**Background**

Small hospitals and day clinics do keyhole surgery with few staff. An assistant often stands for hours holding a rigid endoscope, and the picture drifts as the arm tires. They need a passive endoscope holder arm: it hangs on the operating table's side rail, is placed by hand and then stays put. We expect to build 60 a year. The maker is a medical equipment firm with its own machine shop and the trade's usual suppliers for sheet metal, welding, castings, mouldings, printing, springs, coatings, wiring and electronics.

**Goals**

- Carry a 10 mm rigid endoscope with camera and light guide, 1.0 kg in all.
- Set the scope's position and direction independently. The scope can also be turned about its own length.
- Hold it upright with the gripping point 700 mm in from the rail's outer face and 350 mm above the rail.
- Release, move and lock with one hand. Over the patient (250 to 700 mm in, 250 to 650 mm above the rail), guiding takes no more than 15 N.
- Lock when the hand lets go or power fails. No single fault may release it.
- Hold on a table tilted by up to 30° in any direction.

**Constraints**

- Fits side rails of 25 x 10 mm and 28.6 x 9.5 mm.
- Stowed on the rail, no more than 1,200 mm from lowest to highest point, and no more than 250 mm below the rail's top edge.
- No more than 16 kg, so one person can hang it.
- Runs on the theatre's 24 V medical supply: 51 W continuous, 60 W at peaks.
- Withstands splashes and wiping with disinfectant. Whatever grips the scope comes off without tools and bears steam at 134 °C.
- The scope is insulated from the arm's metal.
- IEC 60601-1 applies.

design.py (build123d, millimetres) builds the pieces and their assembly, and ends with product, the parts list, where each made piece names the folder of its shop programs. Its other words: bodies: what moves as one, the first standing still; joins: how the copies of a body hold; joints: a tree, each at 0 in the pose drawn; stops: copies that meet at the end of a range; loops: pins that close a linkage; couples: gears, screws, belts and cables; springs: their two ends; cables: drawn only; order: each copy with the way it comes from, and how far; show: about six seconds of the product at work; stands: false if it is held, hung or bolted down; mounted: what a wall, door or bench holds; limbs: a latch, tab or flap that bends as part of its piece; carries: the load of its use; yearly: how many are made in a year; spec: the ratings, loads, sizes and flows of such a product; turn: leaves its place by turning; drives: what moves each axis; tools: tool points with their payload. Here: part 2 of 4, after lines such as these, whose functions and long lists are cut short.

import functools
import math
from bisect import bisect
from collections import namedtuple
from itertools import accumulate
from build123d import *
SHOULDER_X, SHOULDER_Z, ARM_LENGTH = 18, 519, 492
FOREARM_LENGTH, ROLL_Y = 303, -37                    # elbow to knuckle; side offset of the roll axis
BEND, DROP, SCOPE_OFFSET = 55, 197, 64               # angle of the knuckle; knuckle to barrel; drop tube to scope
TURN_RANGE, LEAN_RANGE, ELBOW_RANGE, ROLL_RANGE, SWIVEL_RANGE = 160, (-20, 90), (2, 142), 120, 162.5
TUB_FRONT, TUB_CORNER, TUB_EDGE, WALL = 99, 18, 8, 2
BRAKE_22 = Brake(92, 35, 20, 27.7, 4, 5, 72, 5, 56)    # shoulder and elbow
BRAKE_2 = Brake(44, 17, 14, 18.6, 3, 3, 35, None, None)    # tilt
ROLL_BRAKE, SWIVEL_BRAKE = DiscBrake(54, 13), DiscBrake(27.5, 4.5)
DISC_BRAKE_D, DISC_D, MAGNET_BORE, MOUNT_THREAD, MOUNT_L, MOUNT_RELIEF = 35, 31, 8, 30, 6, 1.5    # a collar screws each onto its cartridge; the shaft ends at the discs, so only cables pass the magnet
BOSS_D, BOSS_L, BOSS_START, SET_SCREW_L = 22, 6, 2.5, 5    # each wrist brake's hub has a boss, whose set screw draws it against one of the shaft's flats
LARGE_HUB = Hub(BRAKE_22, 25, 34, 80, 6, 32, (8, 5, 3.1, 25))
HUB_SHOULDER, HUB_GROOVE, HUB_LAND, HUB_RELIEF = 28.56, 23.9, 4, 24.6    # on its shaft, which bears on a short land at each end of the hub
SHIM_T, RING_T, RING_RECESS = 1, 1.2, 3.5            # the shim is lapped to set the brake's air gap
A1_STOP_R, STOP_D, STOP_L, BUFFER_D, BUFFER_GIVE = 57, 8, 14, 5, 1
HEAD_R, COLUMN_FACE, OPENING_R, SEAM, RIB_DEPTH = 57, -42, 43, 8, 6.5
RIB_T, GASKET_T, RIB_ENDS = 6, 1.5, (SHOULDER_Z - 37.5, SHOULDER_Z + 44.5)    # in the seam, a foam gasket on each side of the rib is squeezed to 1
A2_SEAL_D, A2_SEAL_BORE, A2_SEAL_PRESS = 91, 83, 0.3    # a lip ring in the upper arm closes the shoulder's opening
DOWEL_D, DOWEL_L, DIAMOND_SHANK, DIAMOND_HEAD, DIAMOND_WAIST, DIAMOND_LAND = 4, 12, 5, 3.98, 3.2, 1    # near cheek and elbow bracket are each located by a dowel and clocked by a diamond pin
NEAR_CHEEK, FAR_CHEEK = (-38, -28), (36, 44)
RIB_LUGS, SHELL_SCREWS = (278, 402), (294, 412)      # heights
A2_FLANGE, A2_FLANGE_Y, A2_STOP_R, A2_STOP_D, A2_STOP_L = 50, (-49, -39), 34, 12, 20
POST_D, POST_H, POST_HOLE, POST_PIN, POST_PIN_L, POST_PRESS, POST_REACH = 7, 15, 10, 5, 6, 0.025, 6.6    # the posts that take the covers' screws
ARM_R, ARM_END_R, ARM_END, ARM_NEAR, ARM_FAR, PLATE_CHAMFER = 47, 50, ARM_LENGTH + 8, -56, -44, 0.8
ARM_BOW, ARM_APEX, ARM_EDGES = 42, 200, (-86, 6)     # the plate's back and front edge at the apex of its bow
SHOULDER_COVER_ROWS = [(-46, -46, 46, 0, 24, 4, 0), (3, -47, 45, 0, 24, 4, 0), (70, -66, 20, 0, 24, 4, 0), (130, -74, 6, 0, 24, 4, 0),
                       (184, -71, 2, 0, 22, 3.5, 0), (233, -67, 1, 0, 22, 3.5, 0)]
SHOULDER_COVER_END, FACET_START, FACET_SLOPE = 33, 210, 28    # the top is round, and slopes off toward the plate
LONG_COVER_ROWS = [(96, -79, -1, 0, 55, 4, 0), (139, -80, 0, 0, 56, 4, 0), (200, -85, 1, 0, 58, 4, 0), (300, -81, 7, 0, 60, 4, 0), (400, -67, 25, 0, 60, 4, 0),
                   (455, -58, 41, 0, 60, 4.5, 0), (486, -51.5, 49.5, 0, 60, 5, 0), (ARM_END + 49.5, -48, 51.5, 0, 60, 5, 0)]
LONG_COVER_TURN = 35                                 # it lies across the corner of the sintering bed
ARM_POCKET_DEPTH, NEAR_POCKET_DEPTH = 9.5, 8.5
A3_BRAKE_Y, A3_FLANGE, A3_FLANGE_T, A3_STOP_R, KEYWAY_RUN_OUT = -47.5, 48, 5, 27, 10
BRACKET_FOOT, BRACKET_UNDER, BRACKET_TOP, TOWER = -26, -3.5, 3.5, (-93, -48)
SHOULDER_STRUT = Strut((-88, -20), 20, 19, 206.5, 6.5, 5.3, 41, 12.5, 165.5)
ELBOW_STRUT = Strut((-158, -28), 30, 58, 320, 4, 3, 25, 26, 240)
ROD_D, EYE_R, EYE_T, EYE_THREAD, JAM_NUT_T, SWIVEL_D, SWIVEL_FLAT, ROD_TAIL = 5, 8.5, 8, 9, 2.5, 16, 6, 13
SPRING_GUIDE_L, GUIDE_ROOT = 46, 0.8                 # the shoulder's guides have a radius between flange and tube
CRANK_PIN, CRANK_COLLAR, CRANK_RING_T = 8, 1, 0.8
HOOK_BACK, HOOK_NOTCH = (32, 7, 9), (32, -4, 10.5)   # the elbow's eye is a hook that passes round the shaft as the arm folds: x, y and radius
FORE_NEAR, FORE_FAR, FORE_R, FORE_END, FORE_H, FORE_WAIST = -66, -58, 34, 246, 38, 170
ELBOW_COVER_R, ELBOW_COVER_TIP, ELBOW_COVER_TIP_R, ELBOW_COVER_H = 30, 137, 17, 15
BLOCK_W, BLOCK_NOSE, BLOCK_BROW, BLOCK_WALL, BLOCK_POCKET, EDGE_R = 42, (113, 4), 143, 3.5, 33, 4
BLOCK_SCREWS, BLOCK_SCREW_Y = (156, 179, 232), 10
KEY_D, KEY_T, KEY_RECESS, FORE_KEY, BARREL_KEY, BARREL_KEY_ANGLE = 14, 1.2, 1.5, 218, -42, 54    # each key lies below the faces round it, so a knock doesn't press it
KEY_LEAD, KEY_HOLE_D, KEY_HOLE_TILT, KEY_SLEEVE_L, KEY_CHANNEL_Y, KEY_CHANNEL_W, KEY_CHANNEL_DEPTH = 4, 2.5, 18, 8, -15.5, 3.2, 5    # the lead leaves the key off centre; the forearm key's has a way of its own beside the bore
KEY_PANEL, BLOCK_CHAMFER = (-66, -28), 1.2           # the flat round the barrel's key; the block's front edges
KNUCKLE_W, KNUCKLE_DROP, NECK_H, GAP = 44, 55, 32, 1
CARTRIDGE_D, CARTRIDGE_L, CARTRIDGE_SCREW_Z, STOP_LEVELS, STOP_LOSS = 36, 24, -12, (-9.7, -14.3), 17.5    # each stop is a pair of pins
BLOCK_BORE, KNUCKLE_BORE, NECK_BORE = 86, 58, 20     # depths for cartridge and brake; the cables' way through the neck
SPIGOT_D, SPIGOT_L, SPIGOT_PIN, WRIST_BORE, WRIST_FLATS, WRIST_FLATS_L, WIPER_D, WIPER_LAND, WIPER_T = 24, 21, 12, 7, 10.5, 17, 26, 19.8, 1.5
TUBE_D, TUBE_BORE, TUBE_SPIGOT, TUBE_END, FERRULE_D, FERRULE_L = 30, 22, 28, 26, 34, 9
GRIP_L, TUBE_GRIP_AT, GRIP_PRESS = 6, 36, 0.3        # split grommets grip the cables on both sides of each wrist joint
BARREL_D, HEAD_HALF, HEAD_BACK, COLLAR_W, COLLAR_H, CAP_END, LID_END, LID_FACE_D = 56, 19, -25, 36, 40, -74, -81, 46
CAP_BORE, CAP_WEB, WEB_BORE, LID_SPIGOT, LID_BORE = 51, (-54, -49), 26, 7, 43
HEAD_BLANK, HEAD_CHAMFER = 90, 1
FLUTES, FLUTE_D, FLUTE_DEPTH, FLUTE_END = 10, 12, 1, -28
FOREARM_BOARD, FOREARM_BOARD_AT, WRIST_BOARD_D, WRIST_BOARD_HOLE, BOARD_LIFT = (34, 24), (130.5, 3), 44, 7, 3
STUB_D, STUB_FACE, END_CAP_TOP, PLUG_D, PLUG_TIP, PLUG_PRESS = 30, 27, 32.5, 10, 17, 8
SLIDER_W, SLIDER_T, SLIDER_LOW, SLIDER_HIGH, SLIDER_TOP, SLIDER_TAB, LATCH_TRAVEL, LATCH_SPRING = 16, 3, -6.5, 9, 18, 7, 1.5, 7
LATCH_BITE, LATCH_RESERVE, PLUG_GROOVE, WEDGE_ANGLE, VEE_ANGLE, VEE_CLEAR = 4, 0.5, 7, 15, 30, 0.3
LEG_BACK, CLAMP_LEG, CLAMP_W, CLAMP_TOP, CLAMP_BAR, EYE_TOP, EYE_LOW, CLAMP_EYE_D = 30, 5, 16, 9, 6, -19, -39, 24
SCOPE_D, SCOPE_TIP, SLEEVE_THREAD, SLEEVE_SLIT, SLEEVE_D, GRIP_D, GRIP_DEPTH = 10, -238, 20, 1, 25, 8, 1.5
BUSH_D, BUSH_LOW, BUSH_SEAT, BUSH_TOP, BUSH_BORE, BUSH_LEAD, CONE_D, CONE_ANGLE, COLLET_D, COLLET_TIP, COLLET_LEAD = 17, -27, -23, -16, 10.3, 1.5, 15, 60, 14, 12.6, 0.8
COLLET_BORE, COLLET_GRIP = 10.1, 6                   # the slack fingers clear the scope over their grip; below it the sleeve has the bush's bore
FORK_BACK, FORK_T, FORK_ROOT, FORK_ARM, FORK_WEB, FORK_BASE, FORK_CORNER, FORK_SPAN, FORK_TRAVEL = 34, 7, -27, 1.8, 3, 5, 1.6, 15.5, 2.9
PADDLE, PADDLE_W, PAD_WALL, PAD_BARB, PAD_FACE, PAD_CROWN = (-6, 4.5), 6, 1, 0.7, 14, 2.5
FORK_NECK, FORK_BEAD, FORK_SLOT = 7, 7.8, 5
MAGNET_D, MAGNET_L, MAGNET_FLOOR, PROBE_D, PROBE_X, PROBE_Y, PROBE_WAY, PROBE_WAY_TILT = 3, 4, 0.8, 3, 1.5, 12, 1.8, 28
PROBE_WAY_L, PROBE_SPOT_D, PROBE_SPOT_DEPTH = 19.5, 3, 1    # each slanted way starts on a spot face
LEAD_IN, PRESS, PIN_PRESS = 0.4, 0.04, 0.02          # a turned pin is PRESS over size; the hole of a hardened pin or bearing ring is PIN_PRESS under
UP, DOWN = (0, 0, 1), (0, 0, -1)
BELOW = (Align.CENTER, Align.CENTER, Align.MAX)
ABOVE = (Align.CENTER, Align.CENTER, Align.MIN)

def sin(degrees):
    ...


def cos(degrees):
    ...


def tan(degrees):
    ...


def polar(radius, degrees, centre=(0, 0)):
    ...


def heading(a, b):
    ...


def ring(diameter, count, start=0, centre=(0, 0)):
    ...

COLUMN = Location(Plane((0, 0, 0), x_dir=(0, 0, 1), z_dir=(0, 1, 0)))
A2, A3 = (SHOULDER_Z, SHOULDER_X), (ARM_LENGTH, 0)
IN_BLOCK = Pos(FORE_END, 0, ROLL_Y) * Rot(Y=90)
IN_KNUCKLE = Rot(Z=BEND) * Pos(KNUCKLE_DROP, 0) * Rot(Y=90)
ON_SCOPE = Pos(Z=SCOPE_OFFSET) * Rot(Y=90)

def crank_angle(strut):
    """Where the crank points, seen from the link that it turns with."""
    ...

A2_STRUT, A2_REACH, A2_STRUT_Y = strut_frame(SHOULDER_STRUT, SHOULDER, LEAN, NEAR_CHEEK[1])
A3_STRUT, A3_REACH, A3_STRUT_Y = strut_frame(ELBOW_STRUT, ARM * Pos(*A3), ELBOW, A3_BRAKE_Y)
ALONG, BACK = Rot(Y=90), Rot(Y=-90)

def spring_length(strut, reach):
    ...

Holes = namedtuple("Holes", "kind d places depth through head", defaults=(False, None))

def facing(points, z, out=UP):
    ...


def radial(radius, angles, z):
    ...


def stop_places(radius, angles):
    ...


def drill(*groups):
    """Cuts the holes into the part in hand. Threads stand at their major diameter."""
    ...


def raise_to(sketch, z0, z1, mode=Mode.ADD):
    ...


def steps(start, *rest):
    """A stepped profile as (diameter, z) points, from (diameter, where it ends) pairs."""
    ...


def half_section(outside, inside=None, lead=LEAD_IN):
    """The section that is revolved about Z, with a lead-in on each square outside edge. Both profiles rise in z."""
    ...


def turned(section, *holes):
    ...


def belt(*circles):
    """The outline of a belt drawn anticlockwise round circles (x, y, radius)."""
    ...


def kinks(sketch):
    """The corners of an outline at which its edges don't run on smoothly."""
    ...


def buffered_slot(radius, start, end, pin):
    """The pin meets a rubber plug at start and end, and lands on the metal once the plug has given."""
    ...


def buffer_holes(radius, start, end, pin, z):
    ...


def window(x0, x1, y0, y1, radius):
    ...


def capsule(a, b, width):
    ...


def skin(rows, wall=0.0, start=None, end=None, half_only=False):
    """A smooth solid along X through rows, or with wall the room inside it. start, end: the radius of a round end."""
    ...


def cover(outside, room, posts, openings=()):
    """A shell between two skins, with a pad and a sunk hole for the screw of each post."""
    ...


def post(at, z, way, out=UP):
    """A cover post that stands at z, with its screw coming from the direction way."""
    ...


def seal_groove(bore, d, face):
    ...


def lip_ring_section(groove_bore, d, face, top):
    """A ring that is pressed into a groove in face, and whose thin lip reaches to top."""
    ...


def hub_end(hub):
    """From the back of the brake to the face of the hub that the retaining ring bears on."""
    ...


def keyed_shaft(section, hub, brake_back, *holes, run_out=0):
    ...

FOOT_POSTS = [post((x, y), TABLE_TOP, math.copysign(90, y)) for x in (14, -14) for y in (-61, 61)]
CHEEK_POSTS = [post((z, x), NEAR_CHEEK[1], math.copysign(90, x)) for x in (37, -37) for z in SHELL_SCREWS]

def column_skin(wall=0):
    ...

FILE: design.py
@functools.cache
def column_shell():
    opening = Solid.make_cylinder(OPENING_R, 7, Plane((*A2, COLUMN_FACE - 1)))
    return cover(column_skin(), column_skin(WALL), [COLUMN.inverse() * p for p in FOOT_POSTS] + CHEEK_POSTS, [opening])


def shell_half(side):
    """Between the shoulder's opening and the far rib's end, a tongue on each shell closes the seam."""
    with BuildPart(mode=Mode.PRIVATE) as other_side:
        raise_to(window(0, 600, *sorted((side * SEAM / 2, -side * 100)), 0), -100, 100)
        raise_to(window(SHOULDER_Z, RIB_ENDS[1] - 0.1, *sorted((side * 0.05, side * 100)), 0), COLUMN_FACE - 1, 0, Mode.SUBTRACT)
    with BuildPart() as half:
        add(column_shell())
        add(other_side.part, mode=Mode.SUBTRACT)
    return half.part


def make_front_shell():
    return shell_half(1)


def make_rear_shell():
    return shell_half(-1)


def seam_band(keep, face=None):
    """The part in keep of a band round the column's middle section; with face, it has two lugs that reach that face of a cheek."""
    outer, inner = (Rot(X=-90) * (column_skin(depth) & Face.make_rect(2000, 2000, Plane.XZ)) for depth in (0, RIB_DEPTH))
    with BuildSketch(mode=Mode.PRIVATE) as band:
        add(outer)
        add(inner, mode=Mode.SUBTRACT)
        for z in RIB_LUGS if face else ():
            add(window(z - 7, z + 7, *sorted((face, math.copysign(90, face))), 0) & outer)
        add(keep, mode=Mode.INTERSECT)
    return band.sketch


def rib_holes(face):
    return [Holes("tapped", 3, [Pos(z, face) * Rot(X=math.copysign(90, face)) for z in RIB_LUGS], 10)]


def near_seam(face=None):
    return seam_band(window(0, RIB_ENDS[0], -90, NEAR_CHEEK[0], 0), face)


def far_seam(face=None):
    return seam_band(window(0, 600, 0, 90, 0) + window(RIB_ENDS[1], 600, -90, 0, 0), face)


def make_near_rib():
    with BuildPart() as rib:
        raise_to(near_seam(NEAR_CHEEK[0]), -RIB_T / 2, RIB_T / 2)
        drill(*rib_holes(NEAR_CHEEK[0]))
    return rib.part


def make_far_rib():
    with BuildPart() as rib:
        raise_to(far_seam(FAR_CHEEK[1]), -RIB_T / 2, RIB_T / 2)
        drill(*rib_holes(FAR_CHEEK[1]))
    return rib.part


def make_near_gasket():
    with BuildPart() as gasket:
        raise_to(near_seam(), 0, GASKET_T)
    return gasket.part


def make_far_gasket():
    with BuildPart() as gasket:
        raise_to(far_seam(), 0, GASKET_T)
    return gasket.part


def shoulder_seal_section():
    """It lies in the upper arm, outside the stop slot, and bears on the column's face round the opening."""
    return lip_ring_section(A2_SEAL_BORE, A2_SEAL_D, ARM_FAR, COLUMN_FACE + A2_SEAL_PRESS)


def make_shoulder_seal():
    return turned(shoulder_seal_section())


# ================================================================ shoulder and counterbalance
A2_SCREW_CIRCLE = 40
SHOULDER_SHAFT_HOLES = [Holes("tapped", 5, facing(ring(A2_SCREW_CIRCLE, 6), A2_FLANGE_Y[0], DOWN), A2_FLANGE_Y[1] - A2_FLANGE_Y[0], True)]


def hub_seat(brake_back):
    """What shoulder and elbow shaft share: the bearing's shoulder, the seat of bearing and hub, and the ring groove."""
    groove = brake_back + hub_end(LARGE_HUB)
    return ((HUB_SHOULDER, brake_back - 7), (LARGE_HUB.bore, brake_back + SHIM_T + HUB_LAND), (HUB_RELIEF, groove - HUB_LAND), (LARGE_HUB.bore, groove),
            (HUB_GROOVE, groove + 1.3), (LARGE_HUB.bore, groove + RING_RECESS))


def shoulder_shaft_section():
    end = FAR_CHEEK[0] + 7.5
    return half_section(
        steps(A2_FLANGE_Y[0], (A2_FLANGE - 0.04, A2_FLANGE_Y[1]), *hub_seat(NEAR_CHEEK[1]), (23, FAR_CHEEK[0]), (20, end)),
        steps(A2_FLANGE_Y[0], (14, end)))


def make_shoulder_shaft():
    return keyed_shaft(shoulder_shaft_section(), LARGE_HUB, Pos(Z=NEAR_CHEEK[1]), *SHOULDER_SHAFT_HOLES)


CRANK_GROOVE = CRANK_COLLAR + EYE_T + 0.2


def crank_pin_section():
    journal = CRANK_PIN - 0.04
    return half_section(steps(0.2 - LARGE_HUB.thick, (CRANK_PIN + PRESS, 0), (12, CRANK_COLLAR), (journal, CRANK_GROOVE), (7.6, CRANK_GROOVE + CRANK_RING_T + 0.1), (journal, CRANK_GROOVE + 2.4)))


def make_crank_pin():
    return turned(crank_pin_section())


def eye_holes(strut):
    return dict(pin=Holes("reamed", CRANK_PIN + 0.05, facing([(0, 0)], EYE_T / 2), EYE_T, True), rod=Holes("tapped", ROD_D, [Pos(strut.eye, 0) * ALONG], EYE_THREAD + 1.5))


def eye_outline():
    with BuildSketch(mode=Mode.PRIVATE) as side:
        Circle(EYE_R)
        add(window(0, SHOULDER_STRUT.eye, -EYE_T / 2, EYE_T / 2, 0))
        fillet([v for v in kinks(side) if v.X < SHOULDER_STRUT.eye - 1], 5)
    return side.sketch


def hook_outline():
    end = ELBOW_STRUT.eye
    with BuildSketch(mode=Mode.PRIVATE) as side:
        add(belt((0, 0, EYE_R), (end - 9, 0, EYE_T / 2), HOOK_BACK))
        add(window(end - 9, end, -EYE_T / 2, EYE_T / 2, 0))
        fillet([v for v in kinks(side) if v.X < end - 1 and v.Y > 0], 5)
        with Locations(HOOK_NOTCH[:2]):
            Circle(HOOK_NOTCH[2], mode=Mode.SUBTRACT)
        fillet([v for v in kinks(side) if v.X < HOOK_NOTCH[0]], 3)
    return side.sketch


def rod_end(outline, strut):
    with BuildPart() as eye:
        raise_to(outline, -EYE_T / 2, EYE_T / 2)
        drill(*eye_holes(strut).values())
    return eye.part


def make_rod_eye():
    return rod_end(eye_outline(), SHOULDER_STRUT)


def make_rod_hook():
    return rod_end(hook_outline(), ELBOW_STRUT)


def rod_span(strut):
    return strut.eye - EYE_THREAD, strut.seat + strut.flange + ROD_TAIL


ROD_THREADS = (EYE_THREAD + 5, 36)                   # at the eye and at the nut


def spring_rod(strut):
    start, end = rod_span(strut)
    return turned(half_section(steps(start, (ROD_D, end)), lead=0.5))


def make_shoulder_rod():
    return spring_rod(SHOULDER_STRUT)


def make_elbow_rod():
    return spring_rod(ELBOW_STRUT)


def guide_section(strut):
    tube = math.floor(strut.outer - 2 * strut.wire - 0.5)
    return half_section([*steps(0, (strut.outer, strut.flange), (tube, SPRING_GUIDE_L - 4)), (tube - 3, SPRING_GUIDE_L)], steps(0, (ROD_D + 0.2, SPRING_GUIDE_L)))


def make_shoulder_guide():
    with BuildPart() as guide:
        revolve(guide_section(SHOULDER_STRUT), Axis.Z)
        seat = guide.edges().filter_by(GeomType.CIRCLE).filter_by_position(Axis.Z, SHOULDER_STRUT.flange - 0.01, SHOULDER_STRUT.flange + 0.01)
        fillet(seat.sort_by(SortBy.RADIUS)[0], GUIDE_ROOT)
    return guide.part


def make_elbow_guide():
    return turned(guide_section(ELBOW_STRUT))


def coil(outer, wire, length):
    return turned(half_section(steps(0, (outer, length)), steps(0, (outer - 2 * wire, length)), lead=0))


def make_shoulder_spring():
    return coil(SHOULDER_STRUT.outer, SHOULDER_STRUT.wire, spring_length(SHOULDER_STRUT, A2_REACH))


def make_elbow_spring():
    return coil(ELBOW_STRUT.outer, ELBOW_STRUT.wire, spring_length(ELBOW_STRUT, A3_REACH))


SWIVEL_HOLES = [Holes("reamed", ROD_D + 0.1, [Pos(SWIVEL_FLAT, 0) * ALONG], SWIVEL_FLAT + SWIVEL_D / 2, True)]


def swivel_flat(strut):
    """The flat that the spring guide sits on, seen along the rod."""
    return window(-strut.outer / 2 - 3, strut.outer / 2 + 3, -20, 20, 0)


def swivel(section, strut):
    with BuildPart() as piece:
        revolve(section, Axis.Z)
        extrude(Pos(SWIVEL_FLAT, 0) * ALONG * swivel_flat(strut), 5, mode=Mode.SUBTRACT)
        drill(*SWIVEL_HOLES)
    return piece.part


def shoulder_swivel_section():
    near, far = NEAR_CHEEK[1] + 0.1 - A2_STRUT_Y, FAR_CHEEK[0] - 0.1 - A2_STRUT_Y
    return half_section(steps(near - 8, (9.94, near), (SWIVEL_D, far), (9.94, far + 7.5)))


def make_shoulder_swivel():
    return swivel(shoulder_swivel_section(), SHOULDER_STRUT)


SWIVEL_RING_Y = ARM_FAR + 4.9


def elbow_swivel_section():
    groove = SWIVEL_RING_Y - A3_STRUT_Y
    return half_section(steps(groove - 3, (11.94, groove - 1.1), (11.5, groove), (11.94, BRACKET_FOOT + 0.1 - A3_STRUT_Y), (SWIVEL_D, 8)))


def make_elbow_swivel():
    return swivel(elbow_swivel_section(), ELBOW_STRUT)


# ================================================================ upper arm and elbow
def bow(s, side=0):
    """The centre line of the upper arm at s from the shoulder (two arcs that meet at the apex), or a point side ahead of it."""
    span = ARM_APEX if s < ARM_APEX else ARM_LENGTH - ARM_APEX
    radius = (span ** 2 + ARM_BOW ** 2) / (2 * ARM_BOW)
    return s, radius - ARM_BOW - math.sqrt(radius ** 2 - (s - ARM_APEX) ** 2) + side


def bowed(start, end, half):
    """A band with round ends along the upper arm's centre line."""
    stations = [start, *([ARM_APEX] if start < ARM_APEX < end else []), end]
    lines = [Edge.make_three_point_arc(bow(a), bow((a + b) / 2), bow(b)) for a, b in zip(stations, stations[1:])]
    def beside(line, t, way):
        return line.position_at(t) + line.tangent_at(t).cross(Vector(0, 0, way * half))
    sides = [Edge.make_three_point_arc(*(beside(line, t, way) for t in (0, 0.5, 1))) for line in lines for way in (1, -1)]
    ends = [Edge.make_three_point_arc(beside(line, t, 1), line.position_at(t) + line.tangent_at(t) * (2 * t - 1) * half, beside(line, t, -1))
            for line, t in ((lines[0], 0), (lines[-1], 1))]
    face = Face(Wire(sides + ends))
    return face if face.normal_at().Z > 0 else -face


def at_elbow(*points):
    return [(ARM_LENGTH + x, y) for x, y in points]


SHOULDER_COVER_POSTS = [post(at, ARM_NEAR, way, DOWN) for at, way in ((bow(210, 31.3), 66), (bow(110, -30), -98), (polar(37.5, 245), 245))]
LONG_COVER_POSTS = [post(at, ARM_FAR, way) for at, way in ((polar(42.5, 20, bow(ARM_END)), 20), (bow(340, 38), 99), (bow(380, -36), -80), (bow(104, -6), 180))]
BRACKET_SCREWS, BRACKET_DOWELS = [(-57, 3), (-83, 3), (-135, -18.5)], [(-70, 3), (-120, -12.5)]
A3_STOP_ANGLE = 180 + sum(ELBOW_RANGE) / 2
SHOULDER_STOP = (A2_STOP_R, 180 - LEAN_RANGE[1], 180 - LEAN_RANGE[0], A2_STOP_D)
ELBOW_STOP = (A3_STOP_R, A3_STOP_ANGLE - ELBOW_RANGE[1], A3_STOP_ANGLE - ELBOW_RANGE[0], STOP_D)
SHOULDER_BUFFERS, ELBOW_BUFFERS = buffer_holes(*SHOULDER_STOP, ARM_FAR), buffer_holes(*ELBOW_STOP, FORE_FAR)
ARM_CLIP = post((110, -11), ARM_NEAR, -90, DOWN)
ARM_T = ARM_FAR - ARM_NEAR
ARM_HOLES = dict(
    flange=Holes("seat", A2_FLANGE, facing([(0, 0)], ARM_FAR), ARM_FAR - A2_FLANGE_Y[0]),
    cable=Holes("milled", 22, facing([(0, 0)], ARM_FAR), ARM_T, True),
    brake=Holes("milled", BRAKE_22.d + 0.1, facing([A3], ARM_FAR), ARM_FAR - A3_BRAKE_Y),
    bearing=Holes("seat", 37 - PIN_PRESS, facing([A3], A3_BRAKE_Y), 7),
    lip=Holes("milled", 33, facing([A3], A3_BRAKE_Y), A3_BRAKE_Y - ARM_NEAR, True),
    bracket=Holes("tapped", 5, facing(at_elbow(*BRACKET_SCREWS[:2]), ARM_FAR) + facing(at_elbow(BRACKET_SCREWS[2]), ARM_FAR), 8.4),
    dowels=Holes("reamed", DOWEL_D, facing(at_elbow(*BRACKET_DOWELS), ARM_FAR), 7),
    far_posts=Holes("reamed", POST_PIN, LONG_COVER_POSTS, POST_PIN_L + 1.5),
    near_posts=Holes("reamed", POST_PIN, SHOULDER_COVER_POSTS, POST_PIN_L + 1.5),
    clip=Holes("tapped", 4, [ARM_CLIP], 7.5),
    shoulder=Holes("clear", 5, facing(ring(A2_SCREW_CIRCLE, 6, crank_angle(SHOULDER_STRUT)), ARM_NEAR, DOWN), ARM_T, True),
    brake_screws=Holes("sunk", 5, facing(ring(BRAKE_22.circle, 4, A3_STOP_ANGLE - 45, A3), ARM_NEAR, DOWN), ARM_T, True),
    stop=Holes("reamed", STOP_D - PIN_PRESS, facing([polar(A3_STOP_R, A3_STOP_ANGLE, A3)], ARM_NEAR, DOWN), ARM_T, True))
SLOT_DEPTH = 5


def arm_outline():
    """Each edge is two arcs that leave the apex level and run into the round ends."""
    edges = []
    for (x, y), r, way in (((0, 0), ARM_R, -1), (bow(ARM_END), ARM_END_R, 1)):
        touches = []
        for side, edge in zip((-1, 1), ARM_EDGES):
            radius = (r ** 2 - (x - ARM_APEX) ** 2 - (edge - y) ** 2) / (2 * (edge - y - side * r))
            centre = (ARM_APEX, edge + radius)
            touches.append(polar(radius, heading(centre, (x, y)), centre))
            edges.append(Edge.make_tangent_arc((ARM_APEX, edge), (way, 0), touches[-1]))
        edges.append(Edge.make_three_point_arc(touches[0], (x + way * r, y), touches[1]))
    face = Face(Wire(edges))
    return face if face.normal_at().Z > 0 else -face


def arm_pockets():
    return [bowed(138, 292, 27), capsule(bow(362, -17), bow(425, -17), 26)]


def arm_near_pocket():
    return capsule(bow(58), bow(66), 56)


def arm_cable_slot():
    return capsule(bow(145, 12), bow(185, 12), 16)


def make_upper_arm():
    with BuildPart() as arm:
        raise_to(arm_outline(), ARM_NEAR, ARM_FAR)
        chamfer(arm.faces().sort_by(Axis.Z)[0].edges(), PLATE_CHAMFER)
        for pocket in arm_pockets():
            raise_to(pocket, ARM_FAR, ARM_FAR - ARM_POCKET_DEPTH, Mode.SUBTRACT)
        raise_to(arm_near_pocket(), ARM_NEAR, ARM_NEAR + NEAR_POCKET_DEPTH, Mode.SUBTRACT)
        revolve(seal_groove(A2_SEAL_BORE, A2_SEAL_D, ARM_FAR), Axis.Z, mode=Mode.SUBTRACT)
        raise_to(arm_cable_slot(), ARM_NEAR, ARM_FAR, Mode.SUBTRACT)
        raise_to(buffered_slot(*SHOULDER_STOP), ARM_FAR, ARM_FAR - SLOT_DEPTH, Mode.SUBTRACT)
        drill(SHOULDER_BUFFERS, *ARM_HOLES.values())
    return arm.part


def shoulder_cover_skin(wall=0):
    facet = Plane(Pos(FACET_START, 0, SHOULDER_COVER_ROWS[-1][4]) * Rot(Y=FACET_SLOPE) * Pos(Z=-wall))
    with BuildPart(mode=Mode.PRIVATE) as body:
        add(skin(SHOULDER_COVER_ROWS, wall, start=46, end=SHOULDER_COVER_END, half_only=True))
        split(bisect_by=facet, keep=Keep.BOTTOM)
    return Pos(Z=ARM_NEAR) * body.part.mirror(Plane.XY)


def make_shoulder_cover():
    return cover(shoulder_cover_skin(), shoulder_cover_skin(WALL), SHOULDER_COVER_POSTS)


def make_long_cover():
    lie = Rot(Z=LONG_COVER_TURN)
    outside, room = (lie * Pos(Z=ARM_FAR) * skin(LONG_COVER_ROWS, wall, start=39, end=49.5, half_only=True) for wall in (0, WALL))
    return cover(outside, room, [lie * p for p in LONG_COVER_POSTS])


BRACKET_H = BRACKET_FOOT - ARM_FAR
BRACKET_HOLES = dict(
    bearing=Holes("seat", 26 - PIN_PRESS / 2, facing([(0, 0)], BRACKET_UNDER, DOWN), 5),
    lip=Holes("milled", 22, facing([(0, 0)], BRACKET_UNDER, DOWN), BRACKET_TOP - BRACKET_UNDER, True),
    recess=Holes("milled", 20, facing([ELBOW_STRUT.swivel], ARM_FAR, DOWN), SWIVEL_RING_Y + 0.1 - ARM_FAR),
    swivel=Holes("reamed", 12, facing([ELBOW_STRUT.swivel], ARM_FAR, DOWN), BRACKET_H, True),
    dowels=Holes("reamed", DOWEL_D, facing(BRACKET_DOWELS, ARM_FAR, DOWN), 8),
    tower=Holes("clear", 5, facing(BRACKET_SCREWS[:2], BRACKET_TOP), BRACKET_TOP - ARM_FAR, True, (10, BRACKET_TOP - BRACKET_FOOT)),
    foot=Holes("clear", 5, facing(BRACKET_SCREWS[2:], BRACKET_FOOT), BRACKET_H, True))


def bracket_outline():
    with BuildSketch(mode=Mode.PRIVATE) as plan:
        add(belt((0, 0, 17), (*BRACKET_SCREWS[0], 8.5)))
        add(capsule(*BRACKET_SCREWS[:2], 17))
        add(belt((*BRACKET_SCREWS[1], 8.5), (*ELBOW_STRUT.swivel, 13)))
        fillet(kinks(plan), 9)
    return plan.sketch


def make_elbow_bracket():
    with BuildPart() as bracket:
        raise_to(bracket_outline(), ARM_FAR, BRACKET_TOP)
        raise_to(window(-200, TOWER[0], -50, 50, 0), BRACKET_FOOT, BRACKET_TOP, Mode.SUBTRACT)
        raise_to(window(TOWER[1], 50, -50, 50, 0), ARM_FAR, BRACKET_UNDER, Mode.SUBTRACT)
        drill(*BRACKET_HOLES.values())
    return bracket.part


A3_SCREW_CIRCLE, A3_PILOT = 37, 28.6
ELBOW_SHAFT_HOLES = [Holes("sunk", 4, facing(ring(A3_SCREW_CIRCLE, 6), FORE_NEAR - A3_FLANGE_T, DOWN), A3_FLANGE_T, True)]


def elbow_shaft_section():
    start, end = FORE_NEAR - A3_FLANGE_T, BRACKET_UNDER + 5.5
    return half_section(
        steps(start, (A3_FLANGE, FORE_NEAR), *hub_seat(A3_BRAKE_Y), (18.6, BRACKET_UNDER), (17, end)),
        [(20, start), (12, start + 4), (12, end)])


def make_elbow_shaft():
    return keyed_shaft(elbow_shaft_section(), LARGE_HUB, Pos(Z=A3_BRAKE_Y), *ELBOW_SHAFT_HOLES, run_out=KEYWAY_RUN_OUT)


# ================================================================ forearm
FORE_T = FORE_FAR - FORE_NEAR
BLOCK_POINTS = [(s, side * BLOCK_SCREW_Y) for s in BLOCK_SCREWS for side in (-1, 1)]
COVER_TIP_SCREW, COVER_ROOT_SCREW = (130, 4), (72, 15)
GROMMET_AT, GROMMET_HOLE = (111, 2), 14
FOREARM_HOLES = dict(
    shaft=Holes("seat", A3_PILOT, facing([(0, 0)], FORE_NEAR, DOWN), FORE_T, True),
    flange=Holes("tapped", 4, facing(ring(A3_SCREW_CIRCLE, 6, crank_angle(ELBOW_STRUT)), FORE_NEAR, DOWN), FORE_T, True),
    block=Holes("clear", 4, facing(BLOCK_POINTS, FORE_NEAR, DOWN), FORE_T, True, (8, 2.4)),
    cable=Holes("drilled", GROMMET_HOLE, facing([GROMMET_AT], FORE_NEAR, DOWN), FORE_T, True),
    tip=Holes("tapped", 3, facing([COVER_TIP_SCREW], FORE_NEAR, DOWN), FORE_T, True),
    root=Holes("clear", 3, facing([COVER_ROOT_SCREW], FORE_FAR), FORE_T, True, (6, 4)))


def forearm_outline():
    with BuildSketch(mode=Mode.PRIVATE) as side:
        add(belt((0, 0, FORE_R), (FORE_WAIST, 0, FORE_H / 2)))
        add(window(FORE_WAIST, FORE_END, -FORE_H / 2, FORE_H / 2, 0))
        fillet(side.vertices().group_by(Axis.X)[-1], 7)
    return side.sketch


def make_forearm_plate():
    with BuildPart() as plate:
        raise_to(forearm_outline(), FORE_NEAR, FORE_FAR)
        chamfer(plate.faces().sort_by(Axis.Z)[0].edges(), PLATE_CHAMFER)
        raise_to(buffered_slot(*ELBOW_STOP), FORE_FAR, FORE_FAR - SLOT_DEPTH, Mode.SUBTRACT)
        drill(ELBOW_BUFFERS, *FOREARM_HOLES.values())
    return plate.part


def elbow_cover_skin(levels):
    with BuildPart(mode=Mode.PRIVATE) as drop:
        loft([Pos(Z=FORE_NEAR - h) * belt((0, 0, ELBOW_COVER_R - inset), (ELBOW_COVER_TIP, 0, ELBOW_COVER_TIP_R - inset)) for h, inset in levels])
    return drop.part


TIP_SCREW = Holes("sunk", 3, facing([COVER_TIP_SCREW], FORE_NEAR - ELBOW_COVER_H + 2, DOWN), ELBOW_COVER_H - 2, True)


def make_elbow_cover():
    with BuildPart(mode=Mode.PRIVATE) as room:
        add(elbow_cover_skin([(-1, 2.5), (4, 3.3), (9, 6.2), (ELBOW_COVER_H - 2.2, 9.6)]))
        with Locations(*facing([COVER_TIP_SCREW, COVER_ROOT_SCREW], FORE_NEAR + 2, DOWN)):    # bosses
            Cylinder(4, 20, align=ABOVE, mode=Mode.SUBTRACT)
    with BuildPart() as shell:
        add(elbow_cover_skin([(0, 0), (4, 0.8), (10, 4), (ELBOW_COVER_H, 8.5)]))
        add(room.part, mode=Mode.SUBTRACT)
        drill(TIP_SCREW, Holes("drilled", 2.3, facing([COVER_ROOT_SCREW], FORE_NEAR), 10))
        with Locations(*TIP_SCREW.places):
            Cylinder(3.6, 5, align=ABOVE, mode=Mode.SUBTRACT)
    return shell.part


BLOCK_FAR, BLOCK_FLOOR = FORE_FAR + BLOCK_W, FORE_FAR + BLOCK_POCKET
FOREARM_BOARD_SCREWS = [(-7.5, -8.5), (13.5, 8.5)]
FOREARM_BOARD_PLACE = Pos(*FOREARM_BOARD_AT, BLOCK_FLOOR - BOARD_LIFT) * Rot(X=180)
FORE_KEY_PLACE = Pos(FORE_KEY, KEY_RECESS - BLOCK_W / 2, ROLL_Y) * Rot(X=90)
KEY_HOLE = Pos(FORE_KEY, KEY_CHANNEL_Y - 0.3, FORE_FAR + KEY_CHANNEL_DEPTH) * Rot(X=180 + KEY_HOLE_TILT)


def cartridge_screws(frame, width):
    return Holes("sunk", 4, [frame * p for p in radial(width / 2, (0, 180), CARTRIDGE_SCREW_Z)], (width - CARTRIDGE_D) / 2 + 0.5, True)


BLOCK_HOLES = dict(
    plate=Holes("tapped", 4, facing(BLOCK_POINTS[:2], FORE_FAR, DOWN), 12),
    plate_front=Holes("tapped", 4, facing(BLOCK_POINTS[2:], FORE_FAR, DOWN), 8, True),
    board=Holes("tapped", 2.5, [FOREARM_BOARD_PLACE * p for p in facing(FOREARM_BOARD_SCREWS, -BOARD_LIFT)], 6.2),
    cartridge=cartridge_screws(IN_BLOCK, BLOCK_W),
    key=Holes("drilled", KEY_D + 0.2, [FORE_KEY_PLACE * Pos(Z=KEY_RECESS)], KEY_RECESS),
    key_lead=Holes("drilled", KEY_HOLE_D, [KEY_HOLE * Pos(Z=6)], 21.5),
    bore=Holes("seat", CARTRIDGE_D, [IN_BLOCK], BLOCK_BORE))


def block_nose(wall):
    half = BLOCK_W / 2
    return belt((*BLOCK_NOSE, half - BLOCK_NOSE[1] - wall), (BLOCK_BROW, 9.5 - half, 9.5 - wall), (BLOCK_BROW, half - 9.5, 9.5 - wall))


def block_outline():
    with BuildSketch(mode=Mode.PRIVATE) as side:
        add(block_nose(0))
        add(window(BLOCK_BROW, FORE_END, -BLOCK_W / 2, BLOCK_W / 2, 0))
    return side.sketch


def block_pocket():
    with BuildSketch(mode=Mode.PRIVATE) as pocket:
        add(block_nose(BLOCK_WALL))
        add(capsule((BLOCK_BROW, 0), (FORE_END - BLOCK_BORE + 2, 0), 12))
    return pocket.sketch


def key_channel():
    """The forearm key's lead lies in it, under the plate, from the key's hole to the board."""
    return capsule((BLOCK_BROW, KEY_CHANNEL_Y), (FORE_KEY + 0.5, KEY_CHANNEL_Y), KEY_CHANNEL_W)


def block_front():
    with BuildSketch(Plane.YZ.offset(FORE_END), mode=Mode.PRIVATE) as front:
        add(window(-BLOCK_W / 2, BLOCK_W / 2, FORE_FAR, BLOCK_FAR, 0))
        fillet(front.vertices().group_by(Axis.Y)[-1], EDGE_R)
    return front.sketch

def make_forearm_block():
    with BuildPart() as block:
        raise_to(block_outline(), FORE_FAR, BLOCK_FAR)
        fillet(block.faces().sort_by(Axis.Z)[-1].edges().sort_by(Axis.X)[:-1], EDGE_R)
        chamfer(block.faces().sort_by(Axis.X)[-1].edges(), BLOCK_CHAMFER)
        raise_to(block_pocket(), FORE_FAR, BLOCK_FLOOR, Mode.SUBTRACT)
        raise_to(key_channel(), FORE_FAR, FORE_FAR + KEY_CHANNEL_DEPTH, Mode.SUBTRACT)
        drill(*BLOCK_HOLES.values())
    return block.part


# ================================================================ wrist
WRIST_GROOVE, PACK_START = -CARTRIDGE_L - SHIM_T, BOSS_START + BOSS_L
ROLL_BACK, SWIVEL_BACK = -CARTRIDGE_L - ROLL_BRAKE.length, -CARTRIDGE_L - SWIVEL_BRAKE.length
MOUNT_SPAN = (-CARTRIDGE_L, MOUNT_L - MOUNT_RELIEF - CARTRIDGE_L)
ROLL_STOPS = (90 - ROLL_RANGE - STOP_LOSS, 90 + ROLL_RANGE + STOP_LOSS)
CARTRIDGE_HOLES = [Holes("tapped", 4, radial(CARTRIDGE_D / 2, (0, 180), CARTRIDGE_SCREW_Z), 6.5, True),
                   Holes("reamed", 3 - PIN_PRESS, stop_places(CARTRIDGE_D / 2, (*ROLL_STOPS, 270)), 6.5, True)]


def wrist_seats(back, front):
    """The bore of every wrist joint: a 6801 behind a lip, and a 6803 with the wiper before it."""
    return steps(back, (21, back + 5), (19, back + 7), (24, front - 7), (WIPER_D, front))


def cartridge_section():
    return half_section(steps(-CARTRIDGE_L, (MOUNT_THREAD, MOUNT_SPAN[1]), (MOUNT_THREAD - 1.6, MOUNT_L - CARTRIDGE_L), (CARTRIDGE_D - 0.04, 0)), wrist_seats(-CARTRIDGE_L, 0))


def make_cartridge():
    return turned(cartridge_section(), *CARTRIDGE_HOLES)


def wiper_section():
    """Its thin lip is stretched onto the shaft; the shaft's shoulder keeps the ring in its seat."""
    lip = WIPER_LAND - 0.3
    return half_section(steps(0, (WIPER_D + 0.1, WIPER_T)), [(lip + 4, 0), (lip + 3, WIPER_T - 0.7), (lip, WIPER_T - 0.5), (lip, WIPER_T)], lead=0)


def make_wiper():
    return turned(wiper_section())


def small_shim_section():
    return half_section(steps(0, (14.8, SHIM_T)), steps(0, (12.2, SHIM_T)))


def make_small_shim():
    return turned(small_shim_section())


def shaft_tail(end, groove, bearing):
    """The end that every wrist shaft has: brake seat, ring groove and rear bearing."""
    return end, (12, groove - 1.1), (11.5, groove), (12, bearing), (14.8, bearing + 4)


def flatted_shaft(section, flats_end, *holes):
    with BuildPart(mode=Mode.PRIVATE) as shaft:
        revolve(section, Axis.Z)
        for side in (-1, 1):
            raise_to(window(-10, 10, *sorted((side * WRIST_FLATS / 2, side * 10)), 0), flats_end - 30, flats_end, Mode.SUBTRACT)
        drill(*holes)
    return shaft.part


WRIST_SHAFT_HOLES = [Holes("reamed", 3 - PIN_PRESS, stop_places(8.5, [90]), 5.5, True), Holes("reamed", 4, radial(SPIGOT_D / 2, [180], SPIGOT_PIN), 9, True)]
GRIP_SEAT = Holes("drilled", MAGNET_BORE, facing([(0, 0)], SPIGOT_L), GRIP_L + 0.5)


def wrist_shaft_section(brake):
    end = 0.5 - CARTRIDGE_L - PACK_START - brake.pack
    return half_section(steps(*shaft_tail(end, WRIST_GROOVE, 5 - CARTRIDGE_L), (17, -2), (WIPER_LAND, 0.5), (SPIGOT_D - 0.04, SPIGOT_L)), steps(end, (WRIST_BORE, SPIGOT_L)))


def make_roll_shaft():
    return flatted_shaft(wrist_shaft_section(ROLL_BRAKE), WRIST_GROOVE, *WRIST_SHAFT_HOLES, GRIP_SEAT)


def make_wrist_shaft():
    return flatted_shaft(wrist_shaft_section(SWIVEL_BRAKE), WRIST_GROOVE, *WRIST_SHAFT_HOLES)


NECK_ROOT = FORE_END + GAP - FOREARM_LENGTH
KNUCKLE_HOLES = dict(
    cartridge=cartridge_screws(IN_KNUCKLE, KNUCKLE_W),
    pin=Holes("reamed", 4, facing([(NECK_ROOT - GAP + SPIGOT_PIN, 0)], KNUCKLE_W / 2), (KNUCKLE_W - SPIGOT_D) / 2 + 0.5, True),
    bore=Holes("seat", CARTRIDGE_D, [IN_KNUCKLE], KNUCKLE_BORE),
    spigot=Holes("seat", SPIGOT_D, [Pos(NECK_ROOT, 0) * BACK], SPIGOT_L - GAP),
    cable=Holes("drilled", NECK_BORE, [Pos(NECK_ROOT, 0) * BACK], 1 - NECK_ROOT))


def knuckle_outline():
    neck, half, mouth = NECK_H / 2, KNUCKLE_W / 2, polar(KNUCKLE_DROP, BEND)
    corner = (half - neck * cos(BEND)) / sin(BEND)
    with BuildSketch(mode=Mode.PRIVATE) as side:
        Polygon((NECK_ROOT, -neck), (corner, -neck), polar(half, BEND - 90, mouth), polar(half, BEND + 90, mouth), (-corner, neck), (NECK_ROOT, neck), align=None)
        fillet([v for v in side.vertices() if abs(abs(v.X) - corner) < 0.01], 9)
    return side.sketch


def knuckle_flanks(face):
    """The edges of a side face, without those of the two ends."""
    return [e for e in face.edges() if all(math.dist((e.center().X, e.center().Y), end) > 1 for end in ((NECK_ROOT, 0), polar(KNUCKLE_DROP, BEND)))]


def make_knuckle():
    with BuildPart() as knuckle:
        raise_to(knuckle_outline(), -KNUCKLE_W / 2, KNUCKLE_W / 2)
        fillet([edge for face in knuckle.faces().filter_by(Axis.Z) for edge in knuckle_flanks(face)], EDGE_R)
        drill(*KNUCKLE_HOLES.values())
    return knuckle.part


TUBE_LOW, COLLAR_PIN = DROP - KNUCKLE_DROP - TUBE_END, 33
TUBE_HOLES = [Holes("reamed", 4, radial(TUBE_D / 2, [180], SPIGOT_PIN) + radial(TUBE_SPIGOT / 2, [180], DROP - KNUCKLE_DROP - COLLAR_PIN), 3.5, True)]


def drop_tube_section():
    return half_section(steps(GAP, (TUBE_D, DROP - KNUCKLE_DROP - COLLAR_H), (TUBE_SPIGOT - 0.05, TUBE_LOW)), steps(GAP, (SPIGOT_D, SPIGOT_L + 1), (TUBE_BORE, TUBE_LOW)))


def make_drop_tube():
    return turned(drop_tube_section(), *TUBE_HOLES)


def ferrule_section():
    """It covers the joint between tube and barrel head."""
    return half_section([(TUBE_D + 2, 0), (FERRULE_D, 4), (FERRULE_D, FERRULE_L)], steps(0, (TUBE_D + 0.1, FERRULE_L)))


def make_tube_ferrule():
    return turned(ferrule_section())


CAP_SCREW_Z, CAP_SCREW_ANGLES, CABLE_R = -22, (120, 240), 22.5
TILT_STOPS = (-ROLL_RANGE - STOP_LOSS, ROLL_RANGE + STOP_LOSS)
HEAD_HOLES = dict(
    brake=Holes("clear", 3, facing(ring(BRAKE_2.circle, 3, 60), HEAD_HALF), HEAD_HALF - HEAD_BACK, True, (6.5, 9)),    # counterbores to DIN 974-1
    tube=Holes("seat", TUBE_SPIGOT, radial(COLLAR_H, [0], 0), COLLAR_H - TUBE_END + 0.5),
    well=Holes("milled", TUBE_BORE, radial(TUBE_END, [0], 0), 9),
    cable=Holes("milled", 8, facing([(CABLE_R - 0.5, 0)], HEAD_BACK, DOWN), -HEAD_BACK - 8, True),
    pin=Holes("reamed", 4, [Pos(COLLAR_PIN, -COLLAR_W / 2) * Rot(X=90)], 4.5, True),
    stops=Holes("reamed", 3 - PIN_PRESS, stop_places(BARREL_D / 2, TILT_STOPS), 16.5, True),
    cap=Holes("tapped", 3, radial(CAP_BORE / 2, CAP_SCREW_ANGLES, CAP_SCREW_Z), 7))


def head_outline():
    with BuildSketch(mode=Mode.PRIVATE) as face:
        Circle(BARREL_D / 2)
        add(window(0, COLLAR_H, -COLLAR_W / 2, COLLAR_W / 2, 0))
        fillet([v for v in kinks(face) if v.X < COLLAR_H - 1], 9)
    return face.sketch


def head_section():
    """The turned blank, with the cap's spigot and the bearing seats."""
    return half_section(steps(HEAD_BACK, (CAP_BORE - 0.1, -HEAD_HALF), (HEAD_BLANK, HEAD_HALF)), wrist_seats(HEAD_BACK, HEAD_HALF))


def make_barrel_head():
    with BuildPart() as head:
        raise_to(head_outline(), HEAD_BACK, HEAD_HALF)
        chamfer(head.faces().sort_by(Axis.Z)[-1].edges(), HEAD_CHAMFER)
        revolve(head_section(), Axis.Z, mode=Mode.INTERSECT)
        drill(*HEAD_HOLES.values())
    return head.part


WRIST_BOARD_SCREWS = ring(34, 2, 120)
WRIST_BOARD_PLACE = Pos(Z=CAP_WEB[0] - BOARD_LIFT) * Rot(Z=BARREL_KEY_ANGLE) * Rot(X=180)    # X points at the key; the sockets face the lid, where a finger reaches them
PANEL_R, BARREL_KEY_RECESS = BARREL_D / 2 - FLUTE_DEPTH, 0.7
BARREL_KEY_PLACE = radial(PANEL_R - BARREL_KEY_RECESS, [BARREL_KEY_ANGLE], BARREL_KEY)[0]
LID_SCREW_Z, LID_SCREW_ANGLES, WEB_T = CAP_END + LID_SPIGOT / 2 + 0.5, (0, 180), CAP_WEB[1] - CAP_WEB[0]
CAP_HOLES = dict(
    screws=Holes("sunk", 3, radial(BARREL_D / 2, CAP_SCREW_ANGLES, CAP_SCREW_Z), 3, True),
    lid=Holes("sunk", 3, radial(BARREL_D / 2, LID_SCREW_ANGLES, LID_SCREW_Z), 3, True),
    board=Holes("tapped", 2.5, [WRIST_BOARD_PLACE * p for p in facing(WRIST_BOARD_SCREWS, -BOARD_LIFT)], WEB_T, True),
    leads=Holes("drilled", 8.5, facing([polar(21, a) for a in (0, BARREL_KEY_ANGLE, 180)], CAP_WEB[0], DOWN), WEB_T, True),
    key=Holes("drilled", KEY_D + 0.2, [BARREL_KEY_PLACE * Pos(Z=BARREL_KEY_RECESS)], BARREL_KEY_RECESS),
    key_lead=Holes("drilled", 5.5, [BARREL_KEY_PLACE * Pos(KEY_LEAD, 0)], 1, True))
FLUTE_CENTRES = ring(BARREL_D + FLUTE_D - 2 * FLUTE_DEPTH, FLUTES, BARREL_KEY_ANGLE)[1:]


def barrel_cap_section():
    return half_section(steps(CAP_END, (BARREL_D, -HEAD_HALF)), steps(CAP_END, (CAP_BORE, CAP_WEB[0]), (WEB_BORE, CAP_WEB[1]), (CAP_BORE, -HEAD_HALF)))


def make_barrel_cap():
    with BuildPart() as cap:
        revolve(barrel_cap_section(), Axis.Z)
        with Locations(*facing(FLUTE_CENTRES, FLUTE_END)):
            Cylinder(FLUTE_D / 2, FLUTE_END - CAP_END, align=BELOW, mode=Mode.SUBTRACT)
        raise_to(Rot(Z=BARREL_KEY_ANGLE) * window(PANEL_R, BARREL_D, -KEY_D, KEY_D, 0), *KEY_PANEL, Mode.SUBTRACT)
        drill(*CAP_HOLES.values())
    return cap.part


LID_HOLES = [Holes("tapped", 3, radial(CAP_BORE / 2, LID_SCREW_ANGLES, LID_SCREW_Z), (CAP_BORE - LID_BORE) / 2 + 0.2, True)]


def barrel_lid_section():
    rim = BARREL_D - 2 * FLUTE_DEPTH
    return half_section([(LID_FACE_D, LID_END), *steps(CAP_END - 1.5, (rim, CAP_END), (CAP_BORE - 0.1, CAP_END + LID_SPIGOT))],
                        steps(LID_END, (0, LID_END + WALL), (LID_BORE, CAP_END + LID_SPIGOT)))


def make_barrel_lid():
    return turned(barrel_lid_section(), *LID_HOLES)


# ================================================================ clamp socket and scope clamp
TILT_GROOVE, LATCH_FLOOR, SOCKET_FLOOR, TILT_BORE_END = HEAD_BACK - BRAKE_2.length - BOSS_L, STUB_FACE - SLIDER_T - 0.2, PLUG_TIP - 0.5, 13
END_CAP_SCREWS, PROBES = [(-3.6, side * 11.1) for side in (1, -1)], [(PROBE_X, side * PROBE_Y) for side in (1, -1)]
PROBE_WAYS = [Pos(x, y, STUB_FACE) * Rot(X=-math.copysign(PROBE_WAY_TILT, y)) for x, y in PROBES]    # each probe's lead passes under the latch and is potted there
TILT_SHAFT_HOLES = dict(stop=Holes("reamed", 3 - PIN_PRESS, stop_places(8.5, [0]), 5.5, True), cap=Holes("tapped", 2.5, facing(END_CAP_SCREWS, STUB_FACE), 5.8),
                        spots=Holes("milled", PROBE_SPOT_D, [way * Pos(Z=PROBE_SPOT_DEPTH) for way in PROBE_WAYS], 2 * PROBE_SPOT_DEPTH),
                        leads=Holes("drilled", PROBE_WAY, [way * Pos(Z=-PROBE_SPOT_DEPTH) for way in PROBE_WAYS], PROBE_WAY_L))


def tilt_shaft_section():
    """The plug's socket is blind, so nothing that enters it reaches the barrel."""
    return half_section(
        steps(*shaft_tail(TILT_GROOVE - 3, TILT_GROOVE, HEAD_BACK + 5), (17, HEAD_HALF - 2), (WIPER_LAND, HEAD_HALF + 0.5), (STUB_D, STUB_FACE)),
        steps(TILT_GROOVE - 3, (WRIST_BORE, TILT_BORE_END), (0, SOCKET_FLOOR), (PLUG_D, STUB_FACE)))


def latch_pocket():
    """Room for the slider, its button and its spring."""
    half, tab = SLIDER_W / 2 + 0.3, SLIDER_TAB / 2 + 0.35
    with BuildSketch(mode=Mode.PRIVATE) as pocket:
        add(window(SLIDER_LOW - LATCH_TRAVEL, SLIDER_HIGH + LATCH_RESERVE, -half, half, 1.5))
        add(window(0, STUB_D / 2 + 3, -tab, tab, 1.5))
        add(window(SLIDER_LOW - LATCH_SPRING, 0, -1.6, 1.6, 1.3))
    return pocket.sketch


def make_tilt_shaft():
    with BuildPart() as shaft:
        add(flatted_shaft(tilt_shaft_section(), TILT_GROOVE + WRIST_FLATS_L, *TILT_SHAFT_HOLES.values()))
        raise_to(latch_pocket(), LATCH_FLOOR, STUB_FACE, Mode.SUBTRACT)
    return shaft.part


def slider_outline():
    opening = PLUG_D + 1
    with BuildSketch(mode=Mode.PRIVATE) as slider:
        add(window(SLIDER_LOW, SLIDER_HIGH, -SLIDER_W / 2, SLIDER_W / 2, 2))
        add(window(0, SLIDER_TOP, -SLIDER_TAB / 2, SLIDER_TAB / 2, 2))
        add(capsule((opening / 2 - LATCH_BITE, 0), (opening / 2 - LATCH_BITE + 0.5, 0), opening), mode=Mode.SUBTRACT)
    return slider.sketch


def make_latch_slider():
    with BuildPart() as slider:
        extrude(slider_outline(), SLIDER_T)
    return slider.part


LATCH_COIL = dict(wire=0.35, outer=2.8, active_coils=8, free_length=10)


def make_latch_spring():
    return coil(LATCH_COIL["outer"], LATCH_COIL["wire"], LATCH_SPRING)


END_CAP_T = END_CAP_TOP - STUB_FACE
END_CAP_HOLES = dict(screws=Holes("sunk", 2.5, facing(END_CAP_SCREWS, END_CAP_TOP), END_CAP_T, True), probes=Holes("drilled", PROBE_D + 0.1, facing(PROBES, END_CAP_TOP), END_CAP_T, True))
VEE_FLOOR = LEG_BACK - VEE_CLEAR


def vee_half(z):
    return CLAMP_W / 2 - (END_CAP_TOP - z) * tan(VEE_ANGLE)


def vee():
    """The room between the two flanks on which the clamp's leg sits."""
    with BuildSketch(Plane.YZ, mode=Mode.PRIVATE) as section:
        Polygon((-vee_half(VEE_FLOOR), VEE_FLOOR), (vee_half(VEE_FLOOR), VEE_FLOOR), (vee_half(100), 100), (-vee_half(100), 100), align=None)
    return extrude(section.sketch, 50, both=True, mode=Mode.PRIVATE)


def end_cap_section():
    return half_section(steps(STUB_FACE, (STUB_D, END_CAP_TOP)), steps(STUB_FACE, (PLUG_D + 0.05, END_CAP_TOP)))


def make_end_cap():
    with BuildPart() as cap:
        revolve(end_cap_section(), Axis.Z)
        add(vee(), mode=Mode.SUBTRACT)
        drill(*END_CAP_HOLES.values())
    return cap.part


LEG_FACE, FORK_FRONT = LEG_BACK + CLAMP_LEG, FORK_BACK + FORK_T


def plug_section():
    """The finger control clips over the bead at its end, whose two slopes let a hand push it on and pull it off."""
    def wedge(d):
        return d, STUB_FACE - SLIDER_T + (LATCH_BITE - d / 2) * tan(WEDGE_ANGLE)
    d = PLUG_D - 0.05
    return half_section([(d - 3.2, PLUG_TIP), (d, PLUG_TIP + 3), wedge(d),
                         *steps(wedge(PLUG_GROOVE)[1], (PLUG_GROOVE, STUB_FACE + 0.3), (d, LEG_BACK), (PLUG_PRESS + PRESS, LEG_FACE), (FORK_NECK, FORK_FRONT)),
                         (FORK_BEAD, FORK_FRONT + 0.4), (FORK_BEAD, FORK_FRONT + 0.7), (FORK_NECK - 0.6, FORK_FRONT + 2)], lead=0.3)


def make_clamp_plug():
    return turned(plug_section())


CLAMP_HOLES = [Holes("reamed", PLUG_PRESS, facing([(0, 0)], LEG_BACK, DOWN), CLAMP_LEG, True)]
EYE_THREAD_END = BUSH_LOW - 1


def clamp_leg():
    """Seen along the scope, with X toward the plug. Its two flanks sit in the end cap's vee."""
    side = [(SCOPE_OFFSET - LEG_FACE, CLAMP_W / 2), *((SCOPE_OFFSET - z, vee_half(z)) for z in (END_CAP_TOP, LEG_BACK))]
    with BuildSketch(mode=Mode.PRIVATE) as leg:
        Polygon(*((x, -y) for x, y in side), *side[::-1], align=None)
    return leg.sketch


def clamp_plan(eye_only=False):
    with BuildSketch(mode=Mode.PRIVATE) as plan:
        Circle(CLAMP_EYE_D / 2)
        if not eye_only:
            add([window(0, SCOPE_OFFSET - LEG_FACE, -CLAMP_W / 2, CLAMP_W / 2, 0), clamp_leg()])
            fillet([v for v in kinks(plan) if v.X < CLAMP_EYE_D / 2], 7)
    return plan.sketch


def make_scope_clamp():
    bore = steps(EYE_LOW, (SLEEVE_THREAD, EYE_THREAD_END), (SLEEVE_THREAD - 1, BUSH_SEAT), (BUSH_D, EYE_TOP))
    with BuildPart() as clamp:
        for plan, low, high in ((clamp_plan(), EYE_TOP - CLAMP_BAR, EYE_TOP), (clamp_plan(True), EYE_LOW, EYE_TOP), (clamp_leg(), EYE_TOP, CLAMP_TOP)):
            extrude(ON_SCOPE * Pos(Z=low) * plan, high - low, dir=(1, 0, 0))
        revolve(ON_SCOPE * half_section(bore, lead=0), Axis((0, 0, SCOPE_OFFSET), (1, 0, 0)), mode=Mode.SUBTRACT)
        drill(*CLAMP_HOLES)
    return clamp.part


def cone_height(d):
    return BUSH_LOW + (CONE_D - d) / 2 / tan(CONE_ANGLE / 2)


def clamp_bush_section():
    """Its cone closes the sleeve's fingers, its mouth leads the scope in, and the scope's shoulder rests on its top."""
    return half_section(steps(BUSH_LOW, (SLEEVE_THREAD - 1.2, BUSH_SEAT), (BUSH_D + 2 * PRESS, BUSH_TOP)),
                        [(CONE_D, BUSH_LOW), *steps(cone_height(BUSH_BORE), (BUSH_BORE, BUSH_TOP - BUSH_LEAD)), (BUSH_BORE + 2 * BUSH_LEAD, BUSH_TOP)])


def make_clamp_bush():
    return turned(clamp_bush_section())


SLEEVE_HEAD, SLEEVE_SCREW, SLIT_END = (EYE_LOW - 9, EYE_LOW - 1), (EYE_LOW + 1.5, EYE_LOW + 8), EYE_LOW + 2
GRIP_CENTRES = ring(SLEEVE_D + GRIP_D - 2 * GRIP_DEPTH, 8, 22.5)


COLLET_TOP = cone_height(COLLET_TIP)


def sleeve_section():
    """Drawn with its fingers slack; a tenth of a turn more closes them on the scope."""
    top = COLLET_TOP
    return half_section([*steps(SLEEVE_HEAD[0], (SLEEVE_D, SLEEVE_HEAD[1]), (SLEEVE_THREAD - 1.6, SLEEVE_SCREW[0]), (SLEEVE_THREAD, SLEEVE_SCREW[1]), (COLLET_D, cone_height(COLLET_D))), (COLLET_TIP, top)],
                        [*steps(SLEEVE_HEAD[0], (BUSH_BORE, top - COLLET_GRIP - 1)), *steps(top - COLLET_GRIP, (COLLET_BORE, top - COLLET_LEAD)), (COLLET_BORE + 2 * COLLET_LEAD, top)])


def make_tension_sleeve():
    with BuildPart() as sleeve:
        revolve(sleeve_section(), Axis.Z)
        with Locations(*facing(GRIP_CENTRES, SLEEVE_HEAD[1])):
            Cylinder(GRIP_D / 2, SLEEVE_HEAD[1] - SLEEVE_HEAD[0], align=BELOW, mode=Mode.SUBTRACT)
        with Locations((0, 0, SLIT_END)):
            for turn in (0, 90):
                Box(30, SLEEVE_SLIT, 20, rotation=(0, 0, turn), align=ABOVE, mode=Mode.SUBTRACT)
    return sleeve.part


FORK_SIDE, FORK_CHANNEL = FORK_SPAN + PADDLE_W / 2, CLAMP_W + 0.2
MAGNET_POCKETS = Holes("drilled", MAGNET_D + 0.1, facing([(PROBE_X, side * FORK_SPAN) for side in (1, -1)], FORK_FRONT), FORK_T - MAGNET_FLOOR)


def fork_outline():
    """Its base stands on the clamp's bar. Two jaws rise from it to the plug, and two wings go down the bar's sides to the roots of the arms."""
    base, wing, arm, jaw = EYE_TOP + 0.1, FORK_CHANNEL / 2 + 0.1, FORK_SIDE - FORK_ARM, FORK_SLOT / 2
    half = [(base, wing), (FORK_ROOT - FORK_WEB, wing), (FORK_ROOT - FORK_WEB, FORK_SIDE), (PADDLE[1], FORK_SIDE), (PADDLE[1], FORK_SIDE - PADDLE_W), (PADDLE[0], FORK_SIDE - PADDLE_W),
            (PADDLE[0], arm), (FORK_ROOT, arm), (FORK_ROOT, wing + FORK_WEB), (base + FORK_BASE, wing + FORK_WEB), (base + FORK_BASE, jaw + FORK_WEB),
            (FORK_NECK - 1, jaw + FORK_WEB), (FORK_NECK - 1, jaw), (base + FORK_BASE, jaw)]
    sharp = [(base, wing), *((x, y) for x, y in half if x > base + FORK_BASE and (x, y) != (PADDLE[0], arm))]
    with BuildSketch(mode=Mode.PRIVATE) as fork:
        Polygon(*((x, -y) for x, y in half), *half[::-1], align=None)
        fillet([v for v in fork.vertices() if all(math.dist((v.X, abs(v.Y)), p) > 0.01 for p in sharp)], FORK_CORNER)
        Circle(FORK_NECK / 2 + 0.03, mode=Mode.SUBTRACT)
        with Locations(*[(base - 1.1, side * (wing - 1.1)) for side in (1, -1)]):    # they clear the bar's edges
            Circle(FORK_CORNER, mode=Mode.SUBTRACT)
    return fork.sketch
